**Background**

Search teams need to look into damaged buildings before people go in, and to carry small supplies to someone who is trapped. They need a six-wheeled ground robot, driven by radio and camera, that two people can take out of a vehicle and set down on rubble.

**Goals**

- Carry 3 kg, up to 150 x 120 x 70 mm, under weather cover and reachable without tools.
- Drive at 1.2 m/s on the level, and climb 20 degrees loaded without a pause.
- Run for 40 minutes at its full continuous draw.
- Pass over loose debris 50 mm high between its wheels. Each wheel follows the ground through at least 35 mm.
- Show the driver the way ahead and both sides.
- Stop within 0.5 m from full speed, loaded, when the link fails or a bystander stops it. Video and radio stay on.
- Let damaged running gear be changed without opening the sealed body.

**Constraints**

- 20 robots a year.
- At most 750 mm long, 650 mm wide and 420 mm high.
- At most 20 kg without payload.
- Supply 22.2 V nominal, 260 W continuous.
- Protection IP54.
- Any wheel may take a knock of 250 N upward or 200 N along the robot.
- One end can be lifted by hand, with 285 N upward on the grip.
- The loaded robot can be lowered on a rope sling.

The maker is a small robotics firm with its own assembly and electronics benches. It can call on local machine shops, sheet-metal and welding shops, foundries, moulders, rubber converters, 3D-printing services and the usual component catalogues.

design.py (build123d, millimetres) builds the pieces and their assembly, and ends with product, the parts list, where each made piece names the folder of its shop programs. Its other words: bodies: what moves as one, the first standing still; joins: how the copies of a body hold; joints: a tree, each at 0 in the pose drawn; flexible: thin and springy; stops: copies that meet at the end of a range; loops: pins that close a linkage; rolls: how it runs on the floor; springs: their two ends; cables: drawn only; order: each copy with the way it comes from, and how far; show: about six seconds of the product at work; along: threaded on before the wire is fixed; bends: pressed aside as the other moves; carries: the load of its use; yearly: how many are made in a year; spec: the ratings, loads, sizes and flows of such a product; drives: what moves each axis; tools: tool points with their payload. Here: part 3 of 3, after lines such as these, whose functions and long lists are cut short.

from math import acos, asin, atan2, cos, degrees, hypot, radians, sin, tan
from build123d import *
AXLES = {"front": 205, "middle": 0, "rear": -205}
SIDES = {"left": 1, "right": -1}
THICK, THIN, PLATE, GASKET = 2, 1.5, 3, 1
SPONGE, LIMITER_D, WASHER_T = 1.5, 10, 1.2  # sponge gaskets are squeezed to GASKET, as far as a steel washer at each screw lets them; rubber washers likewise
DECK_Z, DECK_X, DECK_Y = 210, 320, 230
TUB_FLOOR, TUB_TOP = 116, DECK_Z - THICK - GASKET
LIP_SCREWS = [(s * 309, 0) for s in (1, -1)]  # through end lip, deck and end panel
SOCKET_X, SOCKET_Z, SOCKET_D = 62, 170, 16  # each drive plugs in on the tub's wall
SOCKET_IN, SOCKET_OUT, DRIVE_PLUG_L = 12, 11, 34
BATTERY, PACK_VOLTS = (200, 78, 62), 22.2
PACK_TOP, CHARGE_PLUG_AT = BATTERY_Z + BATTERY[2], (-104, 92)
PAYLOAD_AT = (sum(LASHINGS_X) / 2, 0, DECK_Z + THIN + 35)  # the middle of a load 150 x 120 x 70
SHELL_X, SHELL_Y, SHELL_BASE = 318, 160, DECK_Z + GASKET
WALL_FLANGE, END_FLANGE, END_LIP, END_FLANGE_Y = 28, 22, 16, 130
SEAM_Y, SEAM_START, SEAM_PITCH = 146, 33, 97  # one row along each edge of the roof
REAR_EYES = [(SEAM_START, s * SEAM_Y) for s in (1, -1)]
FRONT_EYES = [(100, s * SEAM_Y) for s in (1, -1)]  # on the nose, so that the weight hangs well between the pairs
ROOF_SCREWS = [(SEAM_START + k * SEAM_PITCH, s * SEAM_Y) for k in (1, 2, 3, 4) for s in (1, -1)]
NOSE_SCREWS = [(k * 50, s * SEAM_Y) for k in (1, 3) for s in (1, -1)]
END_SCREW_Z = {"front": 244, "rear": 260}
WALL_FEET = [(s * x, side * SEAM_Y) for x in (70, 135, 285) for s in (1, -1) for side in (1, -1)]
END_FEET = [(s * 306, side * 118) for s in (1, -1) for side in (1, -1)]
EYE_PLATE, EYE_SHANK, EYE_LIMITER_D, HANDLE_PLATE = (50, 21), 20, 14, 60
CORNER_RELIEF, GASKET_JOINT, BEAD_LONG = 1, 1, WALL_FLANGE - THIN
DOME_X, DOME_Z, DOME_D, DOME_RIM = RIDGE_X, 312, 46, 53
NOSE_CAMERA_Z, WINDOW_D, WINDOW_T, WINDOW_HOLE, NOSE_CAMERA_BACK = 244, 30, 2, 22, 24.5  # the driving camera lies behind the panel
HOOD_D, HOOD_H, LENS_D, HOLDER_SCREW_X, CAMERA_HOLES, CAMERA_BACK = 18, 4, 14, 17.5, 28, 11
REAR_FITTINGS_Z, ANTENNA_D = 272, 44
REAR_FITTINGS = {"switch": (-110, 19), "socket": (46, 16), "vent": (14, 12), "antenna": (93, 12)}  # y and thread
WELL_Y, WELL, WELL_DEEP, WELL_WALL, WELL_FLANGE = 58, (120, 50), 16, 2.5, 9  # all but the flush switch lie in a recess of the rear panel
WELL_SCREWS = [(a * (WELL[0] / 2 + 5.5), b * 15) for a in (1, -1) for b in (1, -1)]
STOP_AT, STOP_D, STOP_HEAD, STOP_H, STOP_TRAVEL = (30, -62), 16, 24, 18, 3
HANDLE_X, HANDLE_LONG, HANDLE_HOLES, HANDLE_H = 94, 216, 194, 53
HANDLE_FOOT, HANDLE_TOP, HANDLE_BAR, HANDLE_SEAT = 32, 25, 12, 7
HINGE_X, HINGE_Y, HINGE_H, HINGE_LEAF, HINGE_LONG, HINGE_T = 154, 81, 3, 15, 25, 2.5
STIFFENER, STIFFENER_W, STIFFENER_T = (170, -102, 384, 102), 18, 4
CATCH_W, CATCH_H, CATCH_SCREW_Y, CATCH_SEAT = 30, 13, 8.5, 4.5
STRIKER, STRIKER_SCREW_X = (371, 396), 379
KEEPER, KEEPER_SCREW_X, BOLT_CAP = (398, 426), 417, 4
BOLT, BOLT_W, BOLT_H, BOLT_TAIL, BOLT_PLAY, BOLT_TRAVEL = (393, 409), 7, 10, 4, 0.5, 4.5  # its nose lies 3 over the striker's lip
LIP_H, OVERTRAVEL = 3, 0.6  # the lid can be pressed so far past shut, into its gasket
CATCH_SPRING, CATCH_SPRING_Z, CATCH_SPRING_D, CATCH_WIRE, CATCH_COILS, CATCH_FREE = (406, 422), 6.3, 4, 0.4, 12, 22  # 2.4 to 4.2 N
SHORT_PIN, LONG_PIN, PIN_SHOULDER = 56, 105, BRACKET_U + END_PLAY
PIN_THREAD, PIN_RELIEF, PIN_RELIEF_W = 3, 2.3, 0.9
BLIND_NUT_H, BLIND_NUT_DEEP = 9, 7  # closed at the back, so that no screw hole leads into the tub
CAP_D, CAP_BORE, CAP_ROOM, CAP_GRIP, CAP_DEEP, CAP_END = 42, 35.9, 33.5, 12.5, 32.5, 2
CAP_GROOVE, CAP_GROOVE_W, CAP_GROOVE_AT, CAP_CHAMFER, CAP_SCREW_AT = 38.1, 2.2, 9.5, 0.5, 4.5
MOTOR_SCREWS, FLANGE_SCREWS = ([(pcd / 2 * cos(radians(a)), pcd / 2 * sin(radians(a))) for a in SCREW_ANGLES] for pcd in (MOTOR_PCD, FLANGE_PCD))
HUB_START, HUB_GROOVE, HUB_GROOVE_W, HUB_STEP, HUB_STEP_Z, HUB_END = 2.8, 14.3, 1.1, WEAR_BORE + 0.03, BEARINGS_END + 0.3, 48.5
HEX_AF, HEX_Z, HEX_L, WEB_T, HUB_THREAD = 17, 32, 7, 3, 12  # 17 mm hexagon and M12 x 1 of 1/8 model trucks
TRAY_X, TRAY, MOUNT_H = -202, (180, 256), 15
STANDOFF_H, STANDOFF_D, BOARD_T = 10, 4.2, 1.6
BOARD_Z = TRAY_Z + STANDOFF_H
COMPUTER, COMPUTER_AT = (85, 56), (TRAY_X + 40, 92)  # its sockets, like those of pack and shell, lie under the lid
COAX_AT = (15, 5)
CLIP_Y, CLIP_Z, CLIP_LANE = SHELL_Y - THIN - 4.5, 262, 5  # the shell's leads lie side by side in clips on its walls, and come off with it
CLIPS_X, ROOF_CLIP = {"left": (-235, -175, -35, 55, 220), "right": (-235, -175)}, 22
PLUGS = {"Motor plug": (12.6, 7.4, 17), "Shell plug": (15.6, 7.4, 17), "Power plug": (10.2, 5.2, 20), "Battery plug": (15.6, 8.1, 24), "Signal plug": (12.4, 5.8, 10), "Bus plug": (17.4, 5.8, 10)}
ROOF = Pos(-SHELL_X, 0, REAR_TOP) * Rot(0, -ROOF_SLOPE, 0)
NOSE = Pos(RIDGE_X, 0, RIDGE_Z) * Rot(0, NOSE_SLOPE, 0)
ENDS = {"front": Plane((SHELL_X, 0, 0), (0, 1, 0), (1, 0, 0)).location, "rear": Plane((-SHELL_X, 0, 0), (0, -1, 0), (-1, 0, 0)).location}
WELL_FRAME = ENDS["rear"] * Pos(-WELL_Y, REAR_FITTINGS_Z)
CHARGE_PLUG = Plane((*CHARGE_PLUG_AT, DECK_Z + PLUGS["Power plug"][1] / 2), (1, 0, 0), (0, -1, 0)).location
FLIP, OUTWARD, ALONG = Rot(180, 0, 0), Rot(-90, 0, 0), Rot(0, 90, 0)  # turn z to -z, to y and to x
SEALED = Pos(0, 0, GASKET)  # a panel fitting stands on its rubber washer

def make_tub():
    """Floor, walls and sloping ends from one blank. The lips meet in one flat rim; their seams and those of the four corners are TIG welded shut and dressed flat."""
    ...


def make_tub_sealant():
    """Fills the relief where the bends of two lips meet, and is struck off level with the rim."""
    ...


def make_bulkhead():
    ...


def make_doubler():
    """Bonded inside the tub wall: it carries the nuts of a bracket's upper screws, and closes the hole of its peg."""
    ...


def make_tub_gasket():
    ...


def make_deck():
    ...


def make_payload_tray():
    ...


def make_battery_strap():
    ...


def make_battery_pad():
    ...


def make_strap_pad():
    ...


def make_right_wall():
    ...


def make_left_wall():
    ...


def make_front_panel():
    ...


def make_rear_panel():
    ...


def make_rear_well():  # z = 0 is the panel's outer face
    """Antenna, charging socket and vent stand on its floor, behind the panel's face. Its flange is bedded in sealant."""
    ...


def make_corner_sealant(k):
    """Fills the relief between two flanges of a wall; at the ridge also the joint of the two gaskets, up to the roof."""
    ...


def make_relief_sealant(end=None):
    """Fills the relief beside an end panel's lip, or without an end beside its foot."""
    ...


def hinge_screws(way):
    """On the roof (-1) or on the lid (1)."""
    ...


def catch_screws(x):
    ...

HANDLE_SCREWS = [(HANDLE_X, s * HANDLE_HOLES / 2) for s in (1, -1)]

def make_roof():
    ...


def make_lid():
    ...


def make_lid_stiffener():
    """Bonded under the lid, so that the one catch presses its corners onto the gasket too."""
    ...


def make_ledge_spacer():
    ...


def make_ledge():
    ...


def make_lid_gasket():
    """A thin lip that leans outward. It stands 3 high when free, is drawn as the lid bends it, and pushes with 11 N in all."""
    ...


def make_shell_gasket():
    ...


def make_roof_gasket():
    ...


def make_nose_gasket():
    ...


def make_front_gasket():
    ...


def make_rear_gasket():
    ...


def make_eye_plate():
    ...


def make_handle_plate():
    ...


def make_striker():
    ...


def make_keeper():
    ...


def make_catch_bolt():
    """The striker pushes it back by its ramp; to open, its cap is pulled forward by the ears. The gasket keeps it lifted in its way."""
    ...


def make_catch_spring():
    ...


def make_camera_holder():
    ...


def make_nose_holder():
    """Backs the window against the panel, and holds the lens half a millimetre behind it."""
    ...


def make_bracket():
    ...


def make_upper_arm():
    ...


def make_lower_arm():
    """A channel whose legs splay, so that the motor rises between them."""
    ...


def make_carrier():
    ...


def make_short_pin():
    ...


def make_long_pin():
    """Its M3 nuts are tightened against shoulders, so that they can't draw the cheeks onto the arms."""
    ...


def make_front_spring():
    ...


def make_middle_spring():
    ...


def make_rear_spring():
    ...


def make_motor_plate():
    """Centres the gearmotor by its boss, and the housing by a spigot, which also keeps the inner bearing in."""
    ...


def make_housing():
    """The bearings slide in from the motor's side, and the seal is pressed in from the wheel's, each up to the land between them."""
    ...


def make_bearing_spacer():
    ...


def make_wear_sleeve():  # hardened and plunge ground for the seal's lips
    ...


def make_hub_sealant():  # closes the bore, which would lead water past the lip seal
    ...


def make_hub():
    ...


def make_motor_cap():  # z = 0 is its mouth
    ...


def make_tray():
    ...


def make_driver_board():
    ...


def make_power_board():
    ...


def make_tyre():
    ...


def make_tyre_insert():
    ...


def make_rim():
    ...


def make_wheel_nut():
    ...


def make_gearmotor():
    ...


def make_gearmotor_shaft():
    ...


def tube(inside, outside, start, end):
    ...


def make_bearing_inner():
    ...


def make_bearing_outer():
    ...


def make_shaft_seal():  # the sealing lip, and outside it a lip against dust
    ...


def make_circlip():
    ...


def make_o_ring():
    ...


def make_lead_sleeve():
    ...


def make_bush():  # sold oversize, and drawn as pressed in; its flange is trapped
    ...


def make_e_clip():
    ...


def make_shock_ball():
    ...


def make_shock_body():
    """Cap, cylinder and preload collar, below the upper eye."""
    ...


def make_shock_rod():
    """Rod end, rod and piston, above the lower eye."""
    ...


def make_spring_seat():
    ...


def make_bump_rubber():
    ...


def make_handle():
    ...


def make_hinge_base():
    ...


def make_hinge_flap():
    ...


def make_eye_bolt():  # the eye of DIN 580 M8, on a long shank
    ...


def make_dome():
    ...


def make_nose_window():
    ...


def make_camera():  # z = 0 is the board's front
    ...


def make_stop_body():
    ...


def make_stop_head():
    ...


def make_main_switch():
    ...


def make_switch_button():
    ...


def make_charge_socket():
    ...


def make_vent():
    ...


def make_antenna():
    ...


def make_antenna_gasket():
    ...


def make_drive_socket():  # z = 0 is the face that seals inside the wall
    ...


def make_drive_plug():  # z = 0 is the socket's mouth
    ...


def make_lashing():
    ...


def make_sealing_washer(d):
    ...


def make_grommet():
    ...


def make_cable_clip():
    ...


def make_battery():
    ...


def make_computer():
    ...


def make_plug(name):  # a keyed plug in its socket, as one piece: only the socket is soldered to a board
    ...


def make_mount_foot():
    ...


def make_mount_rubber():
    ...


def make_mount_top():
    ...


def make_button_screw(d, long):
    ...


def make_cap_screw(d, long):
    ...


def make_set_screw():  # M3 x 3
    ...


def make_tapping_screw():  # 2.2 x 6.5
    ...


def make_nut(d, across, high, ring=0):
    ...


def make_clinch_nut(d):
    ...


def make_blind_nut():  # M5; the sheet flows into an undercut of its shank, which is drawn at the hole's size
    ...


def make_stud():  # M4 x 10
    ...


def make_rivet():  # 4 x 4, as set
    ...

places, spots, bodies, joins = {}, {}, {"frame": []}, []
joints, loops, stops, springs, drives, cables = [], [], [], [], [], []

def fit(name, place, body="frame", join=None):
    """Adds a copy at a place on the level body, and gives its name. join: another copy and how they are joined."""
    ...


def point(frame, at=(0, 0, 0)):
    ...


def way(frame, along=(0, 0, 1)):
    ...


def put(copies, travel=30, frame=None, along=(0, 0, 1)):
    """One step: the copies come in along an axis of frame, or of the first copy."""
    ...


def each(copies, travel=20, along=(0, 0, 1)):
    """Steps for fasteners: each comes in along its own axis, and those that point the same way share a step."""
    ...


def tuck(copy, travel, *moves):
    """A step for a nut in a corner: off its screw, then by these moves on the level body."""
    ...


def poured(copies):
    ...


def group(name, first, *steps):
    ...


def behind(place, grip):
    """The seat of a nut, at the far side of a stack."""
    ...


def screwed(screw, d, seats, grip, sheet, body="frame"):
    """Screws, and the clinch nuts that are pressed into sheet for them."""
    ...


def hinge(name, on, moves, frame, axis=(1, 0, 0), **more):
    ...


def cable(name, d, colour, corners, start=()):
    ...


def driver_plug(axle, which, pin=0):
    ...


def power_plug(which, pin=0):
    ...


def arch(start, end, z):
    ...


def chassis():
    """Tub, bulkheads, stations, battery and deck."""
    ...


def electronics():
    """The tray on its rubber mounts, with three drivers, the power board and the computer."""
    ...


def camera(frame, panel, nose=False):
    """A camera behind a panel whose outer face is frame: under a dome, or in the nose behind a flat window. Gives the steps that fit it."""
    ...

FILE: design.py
CAMERAS = {"right": Pos(DOME_X, -SHELL_Y, DOME_Z) * Rot(90, 0, 0), "left": Pos(DOME_X, SHELL_Y, DOME_Z) * OUTWARD, "front": ENDS["front"] * Pos(0, NOSE_CAMERA_Z)}
REAR_SEATS = {name: ENDS["rear"] * Pos(-y, REAR_FITTINGS_Z, 0 if name == "switch" else -WELL_DEEP) * SEALED for name, (y, d) in REAR_FITTINGS.items()}


def lid_range():
    """The lid opens until it lies on the handle's rounded top edge."""
    r = 2.5
    x, z = HANDLE_X + HANDLE_TOP / 2 - r * 0.94 - HINGE_X, HANDLE_H - r - HINGE_H
    return round(degrees(atan2(z, x) - asin((r - HINGE_H) / hypot(x, z))), 1)


def roof():
    """The roof with handle, stop button, ledge, lid and catch."""
    sheet = fit("Roof", ROOF)
    stack = 2 * THIN + THICK
    spacer = fit("Ledge spacer", ROOF * Pos(0, 0, THIN - stack), join=(sheet, "glue"))  # bedded in sealant
    ledge = fit("Ledge", ROOF * Pos(0, 0, -stack), join=(spacer, "glue"))
    seal = fit("Lid gasket", ROOF * Pos(0, 0, THIN - stack), join=(ledge, "glue"))
    lid = fit("Lid", ROOF, "lid")
    stiffener = fit("Lid stiffener", ROOF * Pos(0, 0, -THIN - STIFFENER_T), "lid", (lid, "glue"))
    leaves = [[fit("Hinge base", ROOF * Pos(HINGE_X, s * HINGE_Y) * Rot(0, 0, 180)), fit("Hinge flap", ROOF * Pos(HINGE_X, s * HINGE_Y), "lid")] for s in (1, -1)]
    base_screws, base_nuts = screwed("Long M3 screw", 3, [ROOF * Pos(*at, HINGE_T) for at in hinge_screws(-1)], HINGE_T + stack, ledge)
    flap_screws, flap_nuts = screwed("Board screw", 3, [ROOF * Pos(*at, HINGE_T) for at in hinge_screws(1)], HINGE_T + THIN, lid, "lid")
    striker, keeper = fit("Striker", ROOF, "lid"), fit("Keeper", ROOF)
    striker_screws, striker_nuts = screwed("Catch screw", 3, [ROOF * Pos(*at, CATCH_SEAT) for at in catch_screws(STRIKER_SCREW_X)], CATCH_SEAT + THIN + STIFFENER_T, stiffener, "lid")
    keeper_screws, keeper_nuts = screwed("Catch screw", 3, [ROOF * Pos(*at, CATCH_SEAT) for at in catch_screws(KEEPER_SCREW_X)], CATCH_SEAT + stack, ledge)
    bolt, coil = fit("Catch bolt", ROOF, "catch bolt"), fit("Catch spring", ROOF * Pos(CATCH_SPRING[0], 0, CATCH_SPRING_Z) * ALONG, "catch bolt")
    handle, plate = fit("Handle", ROOF * Pos(HANDLE_X, 0)), fit("Handle plate", ROOF * Pos(0, 0, -THIN - PLATE), join=(sheet, "glue"))
    handle_screws = [fit("Handle screw", ROOF * Pos(*at, HANDLE_SEAT)) for at in HANDLE_SCREWS]
    handle_nuts = [fit("M6 lock nut", behind(ROOF * Pos(at), THIN + PLATE)) for at in HANDLE_SCREWS]
    washer, button = fit(f"M{STOP_D} sealing washer", ROOF * Pos(STOP_AT)), ROOF * Pos(STOP_AT) * SEALED
    stop = [fit("Stop button", button), fit("Stop button head", button, "stop button")]
    stop_nut = fit("M16 panel nut", behind(button, GASKET + THIN))
    clip = fit("Cable clip", behind(NOSE * Pos(ROOF_CLIP, 0), THIN) * Rot(0, 0, 90), join=(sheet, "glue"))

    pressed = -round(degrees(OVERTRAVEL / (STRIKER[1] - HINGE_X)), 2)
    hinge("lid", "frame", "lid", ROOF * Pos(HINGE_X, 0, HINGE_H), (0, -1, 0), range=[pressed, lid_range()], after={"catch bolt": BOLT_TRAVEL}, holds_by=[bolt, striker])
    joints.append({"name": "catch bolt", "type": "slide", "on": "frame", "moves": "catch bolt", "at": point(spots[coil]), "axis": way(spots[coil]), "range": [0, BOLT_TRAVEL]})
    stops.extend([{"joint": "lid", "at": pressed, "between": [striker, sheet]}, {"joint": "lid", "at": lid_range(), "between": [lid, handle]},
                  *({"joint": "catch bolt", "at": at, "between": [bolt, keeper]} for at in (0, BOLT_TRAVEL))])
    springs.append({"copy": coil, "from": ["catch bolt", point(spots[coil])], "to": ["frame", point(ROOF, (CATCH_SPRING[1], 0, CATCH_SPRING_Z))]})
    joints.append({"name": "stop button", "type": "slide", "on": "frame", "moves": "stop button", "at": point(button), "axis": way(button, (0, 0, -1)), "range": [0, STOP_TRAVEL], "holds_by": stop})
    down = (0, 0, -1)
    return [group("ledge", ledge, *each(base_nuts + keeper_nuts), put(spacer), put(seal)),
            group("lid", lid, put(stiffener, along=down), *each(flap_nuts + striker_nuts), put(striker), *each(striker_screws)),
            group("keeper", bolt, put(coil, 4), put(keeper)),
            group("roof", sheet, put("@ledge", 30, ROOF, down), put("@lid", 30, ROOF), *(put(pair) for pair in leaves), *each(base_screws + flap_screws), put("@keeper", 30, ROOF, (1, 0, 0)), *each(keeper_screws),
                  put(handle), put(plate, along=down), *each(handle_screws, 70), *each(handle_nuts), put(washer), put(stop, 40), put(stop_nut, 40), put(clip))]

def shell():
    """Walls, end panels and roof are put together aside, and screwed to the deck from below as one."""
    stack, steps, closing = 2 * THIN + GASKET, [], []
    foot = lambda at: Pos(*at, DECK_Z - THICK) * FLIP
    feet, tops, sides, walls, sealant = [], [], {"front": [], "rear": []}, [], []
    for side, hand in SIDES.items():
        wall = fit(f"{side.title()} wall", Pos())
        walls.append(wall)
        inside = Pos(0, hand * (SHELL_Y - THIN - BEAD_LONG / 2))
        sealant += [fit(f"{corner} sealant", inside * Rot(0, 0, turn), join=(wall, "glue")) for corner, turn in (("Foot", 0), ("Foot", 180), ("Nose", 0), ("Ridge", 0), ("Tail", 0))]
        mine = lambda points: [at for at in points if at[1] * hand > 0]
        pairs = [screwed("M4 screw", 4, [foot(at) for at in mine(WALL_FEET)], THICK + GASKET + THIN, wall),
                 screwed("M4 screw", 4, [ROOF * Pos(at) for at in mine(ROOF_SCREWS)] + [NOSE * Pos(at) for at in mine(NOSE_SCREWS)], stack, wall),
                 *(screwed("M4 screw", 4, [ENDS[end] * Pos(s * hand * SEAM_Y, END_SCREW_Z[end])], stack, wall) for end, s in (("front", 1), ("rear", -1)))]
        for screws, pair in zip((feet, tops, sides["front"], sides["rear"]), pairs):
            screws += pair[0]
        clips = [fit("Cable clip", Pos(x, hand * (SHELL_Y - THIN), CLIP_Z) * Rot(90 * hand, 0, 0), join=(wall, "glue")) for x in CLIPS_X[side]]
        steps.append(group(f"{side} wall", wall, *each([nut for pair in pairs for nut in pair[1]], 10), *camera(CAMERAS[side], wall), put(clips)))
    for end in ENDS:
        panel = fit(f"{end.title()} panel", Pos())
        mine = lambda points: [at for at in points if (at[0] > 0) == (end == "front")]
        screws, nuts = screwed("M4 screw", 4, [foot(at) for at in mine(END_FEET)], THICK + GASKET + THIN, panel)
        lip_screws, lip_nuts = screwed("Lip screw", 4, [Pos(*at, TUB_TOP - THICK) * FLIP for at in mine(LIP_SCREWS)], 2 * (THICK + GASKET) + THIN, panel)
        feet += screws + lip_screws
        gaskets = [fit(f"{end.title()} gasket", ENDS[end] * Pos(s * SEAM_Y, END_SCREW_Z[end], -THIN - GASKET), join=(panel, "glue")) for s in (1, -1)]
        joins.extend([gasket, wall, "glue"] for gasket, wall in zip(gaskets, walls if end == "front" else walls[::-1]))
        for s in (1, -1):
            beside = Pos(0, s * (END_FLANGE_Y + 1))
            sealant += [fit("Foot relief sealant", Rot(0, 0, 180 * (end == "rear")) * beside, join=(panel, "glue")), fit(f"{end.title()} relief sealant", beside, join=(panel, "glue"))]
        if end == "front":
            fittings = camera(CAMERAS["front"], panel, nose=True)
        else:
            seat = REAR_SEATS
            switch = [fit("Main switch", seat["switch"]), fit("Main switch button", seat["switch"], "main switch")]
            joints.append({"name": "main switch", "type": "slide", "on": "frame", "moves": "main switch", "at": point(seat["switch"]), "axis": way(seat["switch"], (0, 0, -1)), "range": [0, 2], "holds_by": switch})
            others = [fit("Charge socket", seat["socket"]), fit("Vent", seat["vent"]), fit("Antenna", seat["antenna"])]
            washers = [fit("Antenna gasket" if name == "antenna" else f"M{d} sealing washer", seat[name] * SEALED.inverse()) for name, (_, d) in REAR_FITTINGS.items()]
            rings = [fit("M19 panel nut", behind(seat["switch"], GASKET + THIN)),
                     *(fit(nut, behind(seat[name], GASKET + WELL_WALL)) for name, nut in (("socket", "M16 panel nut"), ("vent", "Gland nut"), ("antenna", "Gland nut")))]
            well = fit("Rear well", WELL_FRAME, join=(panel, "glue"))
            well_screws = [fit("Camera screw", WELL_FRAME * Pos(at)) for at in WELL_SCREWS]
            fittings = [put(well, 40, along=(0, 0, -1)), *each(well_screws), put(washers), put(switch, 50), put(others), *each(rings, 40)]
        steps.append(group(f"{end} panel", panel, *each(nuts + lip_nuts, 10), *fittings))
        closing += [put(gaskets), put(f"@{end} panel", 40, ENDS[end]), *each(sides[end])]
    under = Pos(0, 0, -THIN - GASKET)
    gaskets = [fit("Roof gasket", ROOF * under), fit("Nose gasket", NOSE * under)]
    for gasket, panel in zip(gaskets, ("Rear panel-1", "Front panel-1")):
        joins.extend([gasket, sheet, "glue"] for sheet in ("Roof-1", panel, *walls))
    seats = [ROOF * Pos(at) for at in REAR_EYES] + [NOSE * Pos(at) for at in FRONT_EYES]
    eyes = [fit("Lifting eye", at) for at in seats]
    shims = [fit("Eye limiter", at * under) for at in seats]  # the eyes are drawn down on metal, not on the gasket
    plates = [fit("Eye plate", behind(at, stack)) for at in seats]
    eye_nuts = [fit("Eye nut", behind(at, stack + THICK)) for at in seats]
    base = fit("Shell gasket", Pos(0, 0, DECK_Z), join=("Deck-1", "glue"))
    limiters = [fit("Limiter", Pos(*at, DECK_Z)) for at in WALL_FEET + END_FEET + LIP_SCREWS]
    return [*steps, *roof(),
            {"group": "shell", "steps": [{"put": ["@left wall"]}, put("@right wall", 40, Pos(), (0, -1, 0)), *closing, *each(gaskets), *each(shims), put("@roof", 50, Pos()), *each(tops), poured(sealant),
                                         *each(eyes), *(tuck(copy, 20, *[(50, 0, 0)] * (at.position.X < 0), (0, -at.position.Y / 2, 0), (0, 0, -130)) for at, copy in zip(2 * seats, plates + eye_nuts))]},
            put(base, 80), put(limiters), put("@shell", 100, Pos()), *each(feet)]


# Screws without a lock nut go in with medium thread-locker; screws and studs through the skin, and the tub's blind nuts, with sealant under their heads. Neither is drawn
running_gear, wheels_on, wheels = chassis()
order = [*running_gear, *electronics(), *shell(), *wheels_on]

# Supply rails, none of them shown:
#   pack   22.2 V (25.2 full), 12 Ah, own protection and thermistor -> 4 mm2 pair -> XT60 -> 30 A blade fuse on the power board
#   drive  22.2 V, 11 A rated, 31 A peak, through a relay that carries 40 A -> XT30 and 2.5 mm2 pair to each of the three driver boards.
#          220 ohms behind the stop button charge its capacitors in a second; only then does the supervisor close the relay.
#   logic  22.2 V, 1 A, through a 3 A fuse and the main switch: the 5 V converter and the drivers' regulators
#   coils  22.2 V, 0.15 A, from logic through the stop button: the drive relay and the six brake relays
#   5 V    3 A: the computer, and from its USB the three cameras
#   3.3 V  0.1 A, from a regulator on each board: supervisor and inertial unit, the axles' controllers, and 10 mA for each encoder. It stays on at a stop.
# Each gearmotor (1.8 A rated, limited to 5.2 A) and its encoder: one six-core lead, 2 x 0.75 mm2 and 4 x 0.14, by a sealed plug on the tub's wall to a brake relay,
#   a DRV8874 bridge and the controller of its axle's driver board. Each driver has a six-core lead (ground, I2C, enable, coils, logic) to the power board.
# Stop button: one NC contact breaks the coils' rail, the other goes to the supervisor, which can drop all relays too. It shares the shell's one plug with the main switch.
# Brake: a brake relay that drops, at a stop, a lost link, switching off or a pack cut-out, takes its motor off the bridge and shorts the winding by its back contact.
#   The loaded robot then stops from 1.4 m/s within 0.3 m on the level. There is no holding brake: it stands on 7 degrees, and creeps down 20 at under 0.1 m/s.
# The charge socket plugs into the pack's charge tail, behind which lie its 10 A fuse and protection board; the antenna goes to the computer's radio.
# Every lead of the shell is plugged through the open lid, between the electronics and the payload tray.
for pin, colour in ((-1, "black"), (1, "red")):
    cable(f"battery {colour}", 4, colour, arch(Vector(-82, -12 + 4 * pin, PACK_TOP), power_plug("battery", 3.6 * pin), 292))
    for axle in AXLES:
        cable(f"{axle} supply {colour}", 3.5, colour, arch(power_plug(f"{axle} supply", 2.5 * pin), driver_plug(axle, "supply", 2.5 * pin), 288 + 2 * pin))
for axle in AXLES:
    cable(f"{axle} bus", 3.5, "blue", arch(power_plug(f"{axle} bus"), driver_plug(axle, "bus"), 295))
(x, y), top = COMPUTER_AT, BOARD_Z + BOARD_T
cable("computer", 4, "grey", arch(power_plug("computer"), Vector(x - 25, y - 24.5, top + 8), 301))
lane = lambda at, side, k: (at, SIDES[side] * CLIP_Y, CLIP_Z + k * CLIP_LANE)
tabs, plug = (ROOF * SEALED * Pos(*STOP_AT, -27)).position, power_plug("shell", 3)
cable("stop button", 4, "yellow", [tabs, (tabs.X + 1, tabs.Y, 272), (tabs.X + 6, -90, 280), lane(-270, "right", 1), lane(-150, "right", 1), (plug.X, -135, 280), (plug.X, plug.Y, 280), plug])
tabs, plug = (REAR_SEATS["switch"] * Pos(0, 0, -33)).position, power_plug("shell", -3)
cable("main switch", 4, "grey", [tabs, tabs + Vector(12, 0, 0), lane(-258, "right", -1), lane(-150, "right", -1), (plug.X, -135, 271), (plug.X, plug.Y, 271), plug])
tabs = (REAR_SEATS["socket"] * Pos(0, 0, -14)).position
plug, tail = CHARGE_PLUG.position, (CHARGE_PLUG * Pos(0, 0, PLUGS["Power plug"][2])).position
cable("charge lead", 3.5, "grey", [tabs, tabs + Vector(14, 0, 0), (-262, 100, CLIP_Z - CLIP_LANE), lane(-262, "left", -1), lane(-135, "left", -1), (plug.X, 142, 238), (plug.X, 118, plug.Z), plug])  # flat twin
cable("pack's charge tail", 3.5, "grey", [tail, (tail.X, 36, tail.Z), (-88, 14, tail.Z), (-88, 14, PACK_TOP)])
tabs, coax = (REAR_SEATS["antenna"] * Pos(0, 0, -12)).position, Vector(x + COAX_AT[0], y + COAX_AT[1], top + 8)
cable("antenna", 3, "black", [tabs, tabs + Vector(16, 0, 0), lane(-262, "left", 1), lane(coax.X, "left", 1), (coax.X, coax.Y, CLIP_Z + CLIP_LANE), coax])
back = {name: (frame * Pos(0, 0, -THIN - (NOSE_CAMERA_BACK if name == "front" else CAMERA_BACK) - BOARD_T - 5)).position for name, frame in CAMERAS.items()}
usb = lambda k, across, up: [lane(-80, "left", k), (-80, y + across, top + up), (x + COMPUTER[0] / 2 + 2, y + across, top + up)]
under_roof = (NOSE * Pos(ROOF_CLIP, 0, -THIN - 4.5)).position
cable("left camera", 3.5, "black", [back["left"], (DOME_X, 126, DOME_Z), (DOME_X, 126, 275), lane(90, "left", 1), *usb(1, -18, 11)])
cable("right camera", 3.5, "black", [back["right"], (DOME_X, -120, DOME_Z), (under_roof.X, -60, under_roof.Z), (under_roof.X, 110, under_roof.Z), (under_roof.X + 15, 135, CLIP_Z), lane(115, "left", 0), *usb(0, 0, 11)])
cable("front camera", 3.5, "black", [back["front"], (265, 0, NOSE_CAMERA_Z), lane(265, "left", -1), *usb(-1, 0, 4)])


def copies(name, piece):
    return [place * piece for place in places[name]]


if __name__ == "__main__":
    assembly = Compound(children=[
        *copies("Tub", make_tub()),  # Tub
        *copies("Bulkhead", make_bulkhead()),  # Bulkhead
        *copies("Doubler", make_doubler()),  # Doubler
        *copies("Tub gasket", make_tub_gasket()),  # Tub gasket
        *copies("Deck", make_deck()),  # Deck
        *copies("Payload tray", make_payload_tray()),  # Payload tray
        *copies("Battery strap", make_battery_strap()),  # Battery strap
        *copies("Battery pad", make_battery_pad()),  # Battery pad
        *copies("Strap pad", make_strap_pad()),  # Strap pad
        *copies("Right wall", make_right_wall()),  # Right wall
        *copies("Left wall", make_left_wall()),  # Left wall
        *copies("Front panel", make_front_panel()),  # Front panel
        *copies("Rear panel", make_rear_panel()),  # Rear panel
        *copies("Roof", make_roof()),  # Roof
        *copies("Lid", make_lid()),  # Lid
        *copies("Lid stiffener", make_lid_stiffener()),  # Lid stiffener
        *copies("Ledge spacer", make_ledge_spacer()),  # Ledge spacer
        *copies("Ledge", make_ledge()),  # Ledge
        *copies("Lid gasket", make_lid_gasket()),  # Lid gasket
        *copies("Shell gasket", make_shell_gasket()),  # Shell gasket
        *copies("Roof gasket", make_roof_gasket()),  # Roof gasket
        *copies("Nose gasket", make_nose_gasket()),  # Nose gasket
        *copies("Front gasket", make_front_gasket()),  # Front gasket
        *copies("Rear gasket", make_rear_gasket()),  # Rear gasket
        *copies("Eye plate", make_eye_plate()),  # Eye plate
        *copies("Handle plate", make_handle_plate()),  # Handle plate
        *copies("Striker", make_striker()),  # Striker
        *copies("Keeper", make_keeper()),  # Keeper
        *copies("Catch bolt", make_catch_bolt()),  # Catch bolt
        *copies("Catch spring", make_catch_spring()),  # Catch spring
        *copies("Camera holder", make_camera_holder()),  # Camera holder
        *copies("Nose holder", make_nose_holder()),  # Nose holder
        *copies("Rear well", make_rear_well()),  # Rear well
        *copies("Suspension bracket", make_bracket()),  # Suspension bracket
        *copies("Upper arm", make_upper_arm()),  # Upper arm
        *copies("Lower arm", make_lower_arm()),  # Lower arm
        *copies("Motor carrier", make_carrier()),  # Motor carrier
        *copies("Short pin", make_short_pin()),  # Short pin
        *copies("Long pin", make_long_pin()),  # Long pin
        *copies("Front spring", make_front_spring()),  # Front spring
        *copies("Middle spring", make_middle_spring()),  # Middle spring
        *copies("Rear spring", make_rear_spring()),  # Rear spring
        *copies("Bearing housing", make_housing()),  # Bearing housing
        *copies("Motor plate", make_motor_plate()),  # Motor plate
        *copies("Bearing spacer", make_bearing_spacer()),  # Bearing spacer
        *copies("Wear sleeve", make_wear_sleeve()),  # Wear sleeve
        *copies("Hub", make_hub()),  # Hub
        *copies("Motor cap", make_motor_cap()),  # Motor cap
        *copies("Tray", make_tray()),  # Tray
        *copies("Driver board", make_driver_board()),  # Driver board
        *copies("Power board", make_power_board()),  # Power board
        *copies("Tyre", make_tyre()),  # Tyre
        *copies("Tyre insert", make_tyre_insert()),  # Tyre insert
        *copies("Rim", make_rim()),  # Rim
        *copies("Wheel nut", make_wheel_nut()),  # Wheel nut
        *copies("Gearmotor", make_gearmotor()),  # Gearmotor
        *copies("Gearmotor shaft", make_gearmotor_shaft()),  # Gearmotor shaft
        *copies("Bearing inner ring", make_bearing_inner()),  # Bearing inner ring
        *copies("Bearing outer ring", make_bearing_outer()),  # Bearing outer ring
        *copies("Shaft seal", make_shaft_seal()),  # Shaft seal
        *copies("Circlip", make_circlip()),  # Circlip
        *copies("O-ring", make_o_ring()),  # O-ring
        *copies("Lead sleeve", make_lead_sleeve()),  # Lead sleeve
        *copies("Bush", make_bush()),  # Bush
        *copies("E-clip", make_e_clip()),  # E-clip
        *copies("Shock body", make_shock_body()),  # Shock body
        *copies("Shock rod", make_shock_rod()),  # Shock rod
        *copies("Shock ball", make_shock_ball()),  # Shock ball
        *copies("Spring seat", make_spring_seat()),  # Spring seat
        *copies("Bump rubber", make_bump_rubber()),  # Bump rubber
        *copies("Handle", make_handle()),  # Handle
        *copies("Hinge base", make_hinge_base()),  # Hinge base
        *copies("Hinge flap", make_hinge_flap()),  # Hinge flap
        *copies("Lifting eye", make_eye_bolt()),  # Lifting eye
        *copies("Dome", make_dome()),  # Dome
        *copies("Nose window", make_nose_window()),  # Nose window
        *copies("Camera", make_camera()),  # Camera
        *copies("Stop button", make_stop_body()),  # Stop button
        *copies("Stop button head", make_stop_head()),  # Stop button head
        *copies("Main switch", make_main_switch()),  # Main switch
        *copies("Main switch button", make_switch_button()),  # Main switch button
        *copies("Charge socket", make_charge_socket()),  # Charge socket
        *copies("Vent", make_vent()),  # Vent
        *copies("Antenna", make_antenna()),  # Antenna
        *copies("Antenna gasket", make_antenna_gasket()),  # Antenna gasket
        *copies("Drive socket", make_drive_socket()),  # Drive socket
        *copies("Drive plug", make_drive_plug()),  # Drive plug
        *copies("Lashing strap", make_lashing()),  # Lashing strap
        *copies("M12 sealing washer", make_sealing_washer(12)),  # M12 sealing washer
        *copies("M16 sealing washer", make_sealing_washer(16)),  # M16 sealing washer
        *copies("M19 sealing washer", make_sealing_washer(19)),  # M19 sealing washer
        *copies("Grommet", make_grommet()),  # Grommet
        *copies("Cable clip", make_cable_clip()),  # Cable clip
        *copies("Hub sealant", make_hub_sealant()),  # Hub sealant
        *copies("Tub sealant", make_tub_sealant()),  # Tub sealant
        *copies("Foot sealant", make_corner_sealant(1)),  # Foot sealant
        *copies("Nose sealant", make_corner_sealant(2)),  # Nose sealant
        *copies("Ridge sealant", make_corner_sealant(3)),  # Ridge sealant
        *copies("Tail sealant", make_corner_sealant(4)),  # Tail sealant
        *copies("Foot relief sealant", make_relief_sealant()),  # Foot relief sealant
        *copies("Front relief sealant", make_relief_sealant("front")),  # Front relief sealant
        *copies("Rear relief sealant", make_relief_sealant("rear")),  # Rear relief sealant
        *copies("Battery", make_battery()),  # Battery
        *copies("Computer", make_computer()),  # Computer
        *copies("Motor plug", make_plug("Motor plug")),  # Motor plug
        *copies("Power plug", make_plug("Power plug")),  # Power plug
        *copies("Battery plug", make_plug("Battery plug")),  # Battery plug
        *copies("Signal plug", make_plug("Signal plug")),  # Signal plug
        *copies("Bus plug", make_plug("Bus plug")),  # Bus plug
        *copies("Shell plug", make_plug("Shell plug")),  # Shell plug
        *copies("Mount foot", make_mount_foot()),  # Mount foot
        *copies("Mount rubber", make_mount_rubber()),  # Mount rubber
        *copies("Mount top", make_mount_top()),  # Mount top
        *copies("M4 screw", make_button_screw(4, 8)),  # M4 screw
        *copies("Flange screw", make_button_screw(4, 20)),  # Flange screw
        *copies("Lip screw", make_button_screw(4, 12)),  # Lip screw
        *copies("Bracket screw", make_button_screw(5, 16)),  # Bracket screw
        *copies("Tray screw", make_button_screw(4, 6)),  # Tray screw
        *copies("Deck screw", make_button_screw(5, 8)),  # Deck screw
        *copies("Motor screw", make_button_screw(3, 8)),  # Motor screw
        *copies("Board screw", make_button_screw(3, 6)),  # Board screw
        *copies("Long M3 screw", make_button_screw(3, 10)),  # Long M3 screw
        *copies("Catch screw", make_cap_screw(3, 12)),  # Catch screw
        *copies("Shock bolt", make_cap_screw(3, 25)),  # Shock bolt
        *copies("Handle screw", make_cap_screw(6, 20)),  # Handle screw
        *copies("Computer screw", make_cap_screw(2.5, 6)),  # Computer screw
        *copies("Camera screw", make_tapping_screw()),  # Camera screw
        *copies("M3 lock nut", make_nut(3, 5.5, 2.4, 1.6)),  # M3 lock nut
        *copies("M4 lock nut", make_nut(4, 7, 3.2, 1.8)),  # M4 lock nut
        *copies("M6 lock nut", make_nut(6, 10, 5.2, 1.8)),  # M6 lock nut
        *copies("Eye nut", make_nut(8, 13, 6.8, 2.4)),  # Eye nut
        *copies("Gland nut", make_nut(12, 17, 5)),  # Gland nut
        *copies("M16 panel nut", make_nut(16, 19, 3)),  # M16 panel nut
        *copies("M19 panel nut", make_nut(19, 22, 3)),  # M19 panel nut
        *copies("M3 clinch nut", make_clinch_nut(3)),  # M3 clinch nut
        *copies("M4 clinch nut", make_clinch_nut(4)),  # M4 clinch nut
        *copies("M5 clinch nut", make_clinch_nut(5)),  # M5 clinch nut
        *copies("M3 standoff", tube(3, STANDOFF_D, 0, STANDOFF_H)),  # M3 standoff
        *copies("M2.5 standoff", tube(2.5, STANDOFF_D, 0, STANDOFF_H)),  # M2.5 standoff
        *copies("Blind nut", make_blind_nut()),  # Blind nut
        *copies("Eye limiter", tube(8, EYE_LIMITER_D, 0, GASKET)),  # Eye limiter
        *copies("Limiter", tube(5.3, LIMITER_D, 0, GASKET)),  # Limiter
        *copies("Set screw", make_set_screw()),  # Set screw
        *copies("Stud", make_stud()),  # Stud
        *copies("Rivet", make_rivet()),  # Rivet
    ])


def made(name, material, finish, **more):
    return {name: {"folder": name.lower().replace(" ", "_"), "material": material, "finish": finish, **more}}


def unit(sold_as, material, finish, grams, *threads):
    return {"bought": sold_as, "material": material, "finish": finish, "grams": grams, **({"threads": list(threads)} if threads else {})}


def thread(male, d, pitch, start, end):
    on_axis = lambda at: list(at) if isinstance(at, tuple) else [0, 0, at]
    return {"male": male, "d": d, "pitch": pitch, "from": on_axis(start), "to": on_axis(end)}


def lifted(*stations):
    return {j["name"]: round(0.9 * j["range"][1]) * j["name"].startswith(stations) for j in joints if j["name"].endswith("suspension")}


SHEET, STAINLESS, EPDM = "aluminium 5052-H32", "stainless steel 304", "rubber EPDM"
PIN_STEEL, HOUSING_ALLOY, HUB_ALLOY = "stainless steel 420", "aluminium 6061-T6", "aluminium 7075-T6"
ORANGE, BLACK, BARE = "#f4600f paint", "black paint", "brushed aluminium"
WHEEL = "1/8 monster truck wheel 170 x 88, 17 mm hex, tyre glued to the rim"
GEARMOTOR = "planetary gear motor 36 mm, 24 V 40 W, 35:1, 170 rpm, 1.6 N m, 1.8 A, closed can, Hall encoder"
SHOCK = "oil-filled model truck shock absorber, 103 mm open, 27 mm stroke"
HINGE, SEALANT = "die-cast hinge 30 x 25, black", "neutral-cure silicone sealant, grey, from the cartridge"
STOP = "emergency stop button 16 mm, 24 mm head, twist release, 2 NC, IP65"
SWITCH = "latching push switch 19 mm, flush button, 24 V DC 5 A, IP67"
HYBRID = "M12 hybrid connector, Y-coded, 4 x 6 A and 4 signal contacts, IP67"
MOUNT = "anti-vibration bobbin 15 x 15, M4 stud and M4 hole 5 deep, 100 N"
product = {
    "name": "Six-wheeled rescue robot",
    "yearly": 20,
    "pieces": {
        **made("Tub", SHEET, BLACK), **made("Bulkhead", SHEET, "aluminium"), **made("Deck", SHEET, ORANGE), **made("Battery strap", SHEET, "aluminium"), **made("Tray", SHEET, "aluminium"), **made("Doubler", SHEET, "aluminium"),
        **made("Payload tray", SHEET, "aluminium"), **made("Nose holder", "PA12", "black plastic"), **made("Rear well", "PA12", "black plastic"),
        **{k: v for name in ("Right wall", "Left wall", "Front panel", "Rear panel", "Roof", "Lid") for k, v in made(name, SHEET, BARE).items()},
        **made("Lid stiffener", SHEET, "aluminium"), **made("Ledge spacer", SHEET, "aluminium"), **made("Ledge", SHEET, "aluminium"), **made("Handle plate", SHEET, "aluminium"),
        **made("Eye plate", STAINLESS, "stainless steel"),
        **{k: v for name in ("Roof gasket", "Nose gasket", "Front gasket", "Rear gasket") for k, v in made(name, EPDM, "black rubber").items()},
        **{k: v for name in ("Tub gasket", "Shell gasket", "Battery pad", "Strap pad") for k, v in made(name, "foam", "black foam").items()},  # closed-cell EPDM sponge
        **made("Striker", "PA12", "#2a2a2e plastic"), **made("Camera holder", "PA12", "black plastic"),
        **made("Keeper", "PA12", "#2a2a2e plastic"), **made("Catch bolt", "PA12", "black plastic"), **made("Catch spring", STAINLESS, "stainless steel"),
        **made("Suspension bracket", "PA12", "#e04a12 plastic"),
        **made("Motor carrier", "PA12", "#e04a12 plastic"), **made("Upper arm", "PA12", "black plastic"), **made("Lower arm", "PA12", "black plastic"),
        **made("Short pin", PIN_STEEL, "stainless steel"),
        **made("Long pin", PIN_STEEL, "stainless steel", threads=[thread(True, PIN_THREAD, 0.5, s * LONG_PIN / 2, s * (PIN_SHOULDER + PIN_RELIEF_W)) for s in (1, -1)]),
        **{k: v for axle in AXLES for k, v in made(f"{axle.title()} spring", STAINLESS, "stainless steel").items()},
        **made("Bearing housing", HOUSING_ALLOY, "#8a2414 anodised aluminium"), **made("Motor plate", HOUSING_ALLOY, "#8a2414 anodised aluminium"),
        **made("Bearing spacer", HOUSING_ALLOY, "aluminium"), **made("Wear sleeve", PIN_STEEL, "stainless steel"),
        **made("Motor cap", HOUSING_ALLOY, "black anodised aluminium", threads=[thread(False, 3, 0.5, *((-d / 2, 0, -CAP_SCREW_AT) for d in (CAP_D, CAP_BORE)))]),
        **made("Hub", HUB_ALLOY, "aluminium", threads=[thread(True, HUB_THREAD, 1, HUB_END, HEX_Z + HEX_L + 2)]),
        **made("Driver board", "FR4", "green"), **made("Power board", "FR4", "green"),
        "Tyre": unit(WHEEL, "rubber", "#26262b rubber", 250), "Tyre insert": unit(WHEEL, "foam", "grey foam", 25), "Rim": unit(WHEEL, "PA6", "black plastic", 105),
        "Wheel nut": unit("self-locking wheel nut M12 x 1, 17 mm", "aluminium", "#2ad4cc anodised aluminium", 3, thread(False, HUB_THREAD, 1, 0, 7)),
        "Gearmotor": unit(GEARMOTOR, "steel and zinc", "zinc steel", 385, *(thread(False, 3, 0.5, (*at, 0), (*at, -7)) for at in MOTOR_SCREWS)),
        "Gearmotor shaft": unit(GEARMOTOR, "steel C45", "steel", 11),
        "Bearing inner ring": {"bought": "BEARING 6902"}, "Bearing outer ring": {"bought": "BEARING 6902"},
        "Shaft seal": unit("rotary shaft seal 20 x 28 x 4 with dust lip, NBR", "rubber NBR", "black rubber", 2.9),
        "Circlip": {**unit("shaft circlip DIN 471 15 x 1, groove 14.3 x 1.1", "spring steel", "blackened spring steel", 0.7), "flexible": True},
        "O-ring": {"bought": "ORING 35.5x1.5"},
        "Lead sleeve": unit("strain-relief boot for an 8 mm hole, 6 mm cable", "rubber", "black rubber", 0.6),
        "Bush": unit("flanged plain bush 4 x 5.5 x 6, flange 9.5, plastic", "filled pa6 with solid lubricant", "dark grey plastic", 0.15),
        "E-clip": {"bought": "DIN6799 3.2"},
        "Shock body": unit(SHOCK, "aluminium", "dark grey anodised aluminium", 13), "Shock rod": unit(SHOCK, "hardened steel", "steel", 5),
        "Shock ball": unit(SHOCK, "hardened steel", "steel", 0.9), "Spring seat": unit(SHOCK, "PA6", "black plastic", 0.6), "Bump rubber": unit(SHOCK, "rubber", "black rubber", 0.7),
        "Handle": unit("bridge handle 216 mm, M6 at 194, polyamide", "PA6-GF30", "#2a2a2e plastic", 110),
        "Hinge base": unit(HINGE, "zinc", "black paint", 7), "Hinge flap": unit(HINGE, "zinc", "black paint", 6),
        "Lifting eye": unit("long-shank eye bolt M8 x 20, 140 kg, steel C15E, zinc-plated", "forged steel C15E", "zinc steel", 50, thread(True, 8, 1.25, -EYE_SHANK, 0)),
        "Eye limiter": unit("shim ring 8 x 14 x 1, stainless, DIN 988", STAINLESS, "stainless steel", 0.8),
        "Lid gasket": unit("self-adhesive lip seal 5 x 3 by the metre, 40 Shore A, 12 N/m bent by 1 mm, ends bonded", "silicone", "black rubber", 5),
        "Lashing strap": unit("hook-and-loop strap 20 x 600, 300 N", "nylon webbing", "black fabric", 8),
        "Dome": unit("camera dome 46 mm with flange, acrylic", "acrylic", "clear", 7), "Nose window": unit("hard-coated window disc 30 x 2, polycarbonate", "PC", "clear", 1.7),
        "Camera": unit("USB camera module 32 x 32, wide-angle M12 lens, 5 V 1 W", "FR4 and glass", "black plastic", 14),
        "Stop button": unit(STOP, "PA6", "black plastic", 10, thread(True, STOP_D, 1, -10, -0.5)), "Stop button head": unit(STOP, "PA6", "#c8102e plastic", 5),
        "Main switch": unit(SWITCH, "stainless steel", "stainless steel", 20, thread(True, 19, 1, -10, -0.5)), "Main switch button": unit(SWITCH, "stainless steel", "stainless steel", 4),
        "Charge socket": unit("sealed charging socket M16 x 1, 3 female contacts, 10 A, IP67", "zinc alloy, nickel plated", "nickel", 12, thread(True, 16, 1, -14, -0.5)),
        "Vent": unit("membrane vent plug M12 x 1.5, IP67", "PA6", "black plastic", 2, thread(True, 12, 1.5, -9, 0)),
        "Antenna": unit("puck antenna 44 mm, Wi-Fi and LTE, M12 stud, IP67", "ASA", "black plastic", 40, thread(True, 12, 1.5, -12, 0)),
        "Antenna gasket": unit("base gasket for a 44 mm puck antenna, EPDM sponge", "foam", "black foam", 0.3),
        "Drive socket": unit(f"{HYBRID}, rear-mounted panel socket with leads", "zinc alloy, nickel plated", "nickel", 13, thread(True, SOCKET_D, 1, SOCKET_OUT, 0.5), thread(False, 12, 1, SOCKET_OUT, SOCKET_OUT - 8)),
        "Drive plug": unit(f"{HYBRID}, moulded cable plug", "PA6 and zinc alloy", "black plastic", 11, thread(True, 12, 1, -7, 0)),
        "Blind nut": unit("blind self-clinching nut M5, closed end, for a 6.4 hole", STAINLESS, "stainless steel", 2, thread(False, 5, 0.8, -0.9, BLIND_NUT_DEEP)),
        **{f"M{d} sealing washer": unit(f"flat sealing washer {d} x {d + 3} x {WASHER_T}, EPDM", EPDM, "black rubber", 0.1) for d in (12, 16, 19)},
        "Grommet": unit("rubber grommet for a 25 mm hole, 25 x 19, 2 mm panel", "rubber", "black rubber", 2),
        "Cable clip": unit("self-adhesive cable clip with a hinged bar, 15 x 4 inside", "PA6", "black plastic", 1.7),
        **{f"{place} sealant": unit(SEALANT, "silicone", "grey rubber", 0.05 if "relief" in place or place == "Tub" else 0.4) for place in ("Hub", "Tub", "Foot", "Nose", "Ridge", "Tail", "Foot relief", "Front relief", "Rear relief")},
        "Battery": unit("lithium battery pack 6S 22.2 V 12 Ah, 40 A, with protection board, thermistor and fused charge tail", "lithium cells in shrink sleeve", "#2050a0 plastic", 1700),
        "Computer": unit("single-board computer 85 x 56 with heat sink and radio, 5 V 7 W", "FR4 and aluminium", "#1c6b3a plastic", 75),
        "Motor plug": unit("Micro-Fit 3.0 connector, 6 ways, 8 A, header and latching plug", "PA6", "black plastic", 3),
        "Shell plug": unit("Micro-Fit 3.0 connector, 8 ways, 8 A, header and latching plug", "PA6", "black plastic", 4),
        "Bus plug": unit("JST XH connector, 6 ways, 3 A, header and plug", "PA6", "white plastic", 1.4),
        "Power plug": unit("XT30 connector, 30 A peak, socket and plug", "PA6", "yellow plastic", 2),
        "Battery plug": unit("XT60 connector, 60 A peak, socket and plug", "PA6", "yellow plastic", 7),
        "Signal plug": unit("JST XH connector, 4 ways, 3 A, header and plug", "PA6", "white plastic", 1),
        "Mount foot": unit(MOUNT, "zinc steel", "zinc steel", 2.9, thread(True, 4, 0.7, 0, -10)), "Mount rubber": unit(MOUNT, "rubber", "black rubber", 2.4),
        "Mount top": unit(MOUNT, "zinc steel", "zinc steel", 2.3, thread(False, 4, 0.7, MOUNT_H, MOUNT_H - 5)),
        "Gland nut": unit("lock nut M12 x 1.5, nylon", "PA6", "black plastic", 0.8, thread(False, 12, 1.5, 0, 5)),
        "M16 panel nut": unit("panel nut M16 x 1", "brass", "nickel", 2, thread(False, 16, 1, 0, 3)),
        "M19 panel nut": unit("panel nut M19 x 1", "brass", "nickel", 3, thread(False, 19, 1, 0, 3)),
        **{name: {"bought": size, "finish": "stainless steel"} for name, size in {
            "M4 screw": "ISO7380 M4x8", "Flange screw": "ISO7380 M4x20", "Lip screw": "ISO7380 M4x12", "Bracket screw": "ISO7380 M5x16", "Tray screw": "ISO7380 M4x6", "Deck screw": "ISO7380 M5x8", "Motor screw": "ISO7380 M3x8",
            "Board screw": "ISO7380 M3x6", "Long M3 screw": "ISO7380 M3x10", "Limiter": "ISO7089 M5", "Set screw": "ISO4026 M3x3", "Shock bolt": "ISO4762 M3x25", "Handle screw": "ISO4762 M6x20", "Computer screw": "ISO4762 M2.5x6",
            "Camera screw": "TAPPING 2.2x6.5", "M3 lock nut": "ISO10511 M3", "M4 lock nut": "ISO10511 M4", "M6 lock nut": "ISO7040 M6",
            "Eye nut": "ISO7040 M8", "M3 clinch nut": "CLINCH M3", "M4 clinch nut": "CLINCH M4", "M5 clinch nut": "CLINCH M5", "M3 standoff": "STANDOFF M3x10",
            "M2.5 standoff": "STANDOFF M2.5x10", "Stud": "STUD M4x10"}.items()},
        "Catch screw": {"bought": "ISO4762 M3x12", "finish": "blackened stainless steel"},
        "Rivet": {"bought": "RIVET 4x4", "material": "aluminium", "finish": "black paint"},
    },
    "bodies": bodies,
    "joins": joins,
    "joints": joints,
    "loops": loops,
    "stops": stops,
    "springs": springs,
    "bends": [["Lid gasket-1", "Lid-1"]],
    "drives": drives,
    "rolls": {"along": [1, 0, 0], "wheels": wheels},
    "tools": [{"on": "Payload tray-1", "at": point(Pos(), PAYLOAD_AT), "payload_kg": 3}],
    "carries": [{"on": ["Payload tray-1"], "newtons": 30}],
    "cables": cables,
    "order": order,
    "show": [
        {"move": {"roll": 200, **lifted("front right", "middle left")}, "seconds": 0.8, "steady": True},
        {"move": {"roll": 400, **lifted("middle right", "rear left")}, "seconds": 0.8, "steady": True},
        {"move": {"roll": 600, **lifted("rear right", "front left")}, "seconds": 0.8, "steady": True},
        {"move": {"roll": 800, **lifted()}, "seconds": 0.8, "steady": True},
        {"move": {"stop button": STOP_TRAVEL, "catch bolt": BOLT_TRAVEL}, "seconds": 0.3},
        {"move": {"lid": lid_range()}, "seconds": 0.9},
        {"move": {"lid": 0}, "seconds": 0.9},
        {"move": {"stop button": 0, "catch bolt": 0}, "seconds": 0.2},
        {"move": {"roll": 500}, "seconds": 0.8},
    ],
    "spec": {"grams": 15000, "volts": PACK_VOLTS, "watts": 260, "ip": 54,
             "loads": [{"on": "Tyre-1", "newtons": 250, "way": [0, 0, 1]}, {"on": "Tyre-1", "newtons": 200, "way": [-1, 0, 0]}, {"on": "Handle-1", "newtons": 285, "way": [0, 0, 1]}]},
}
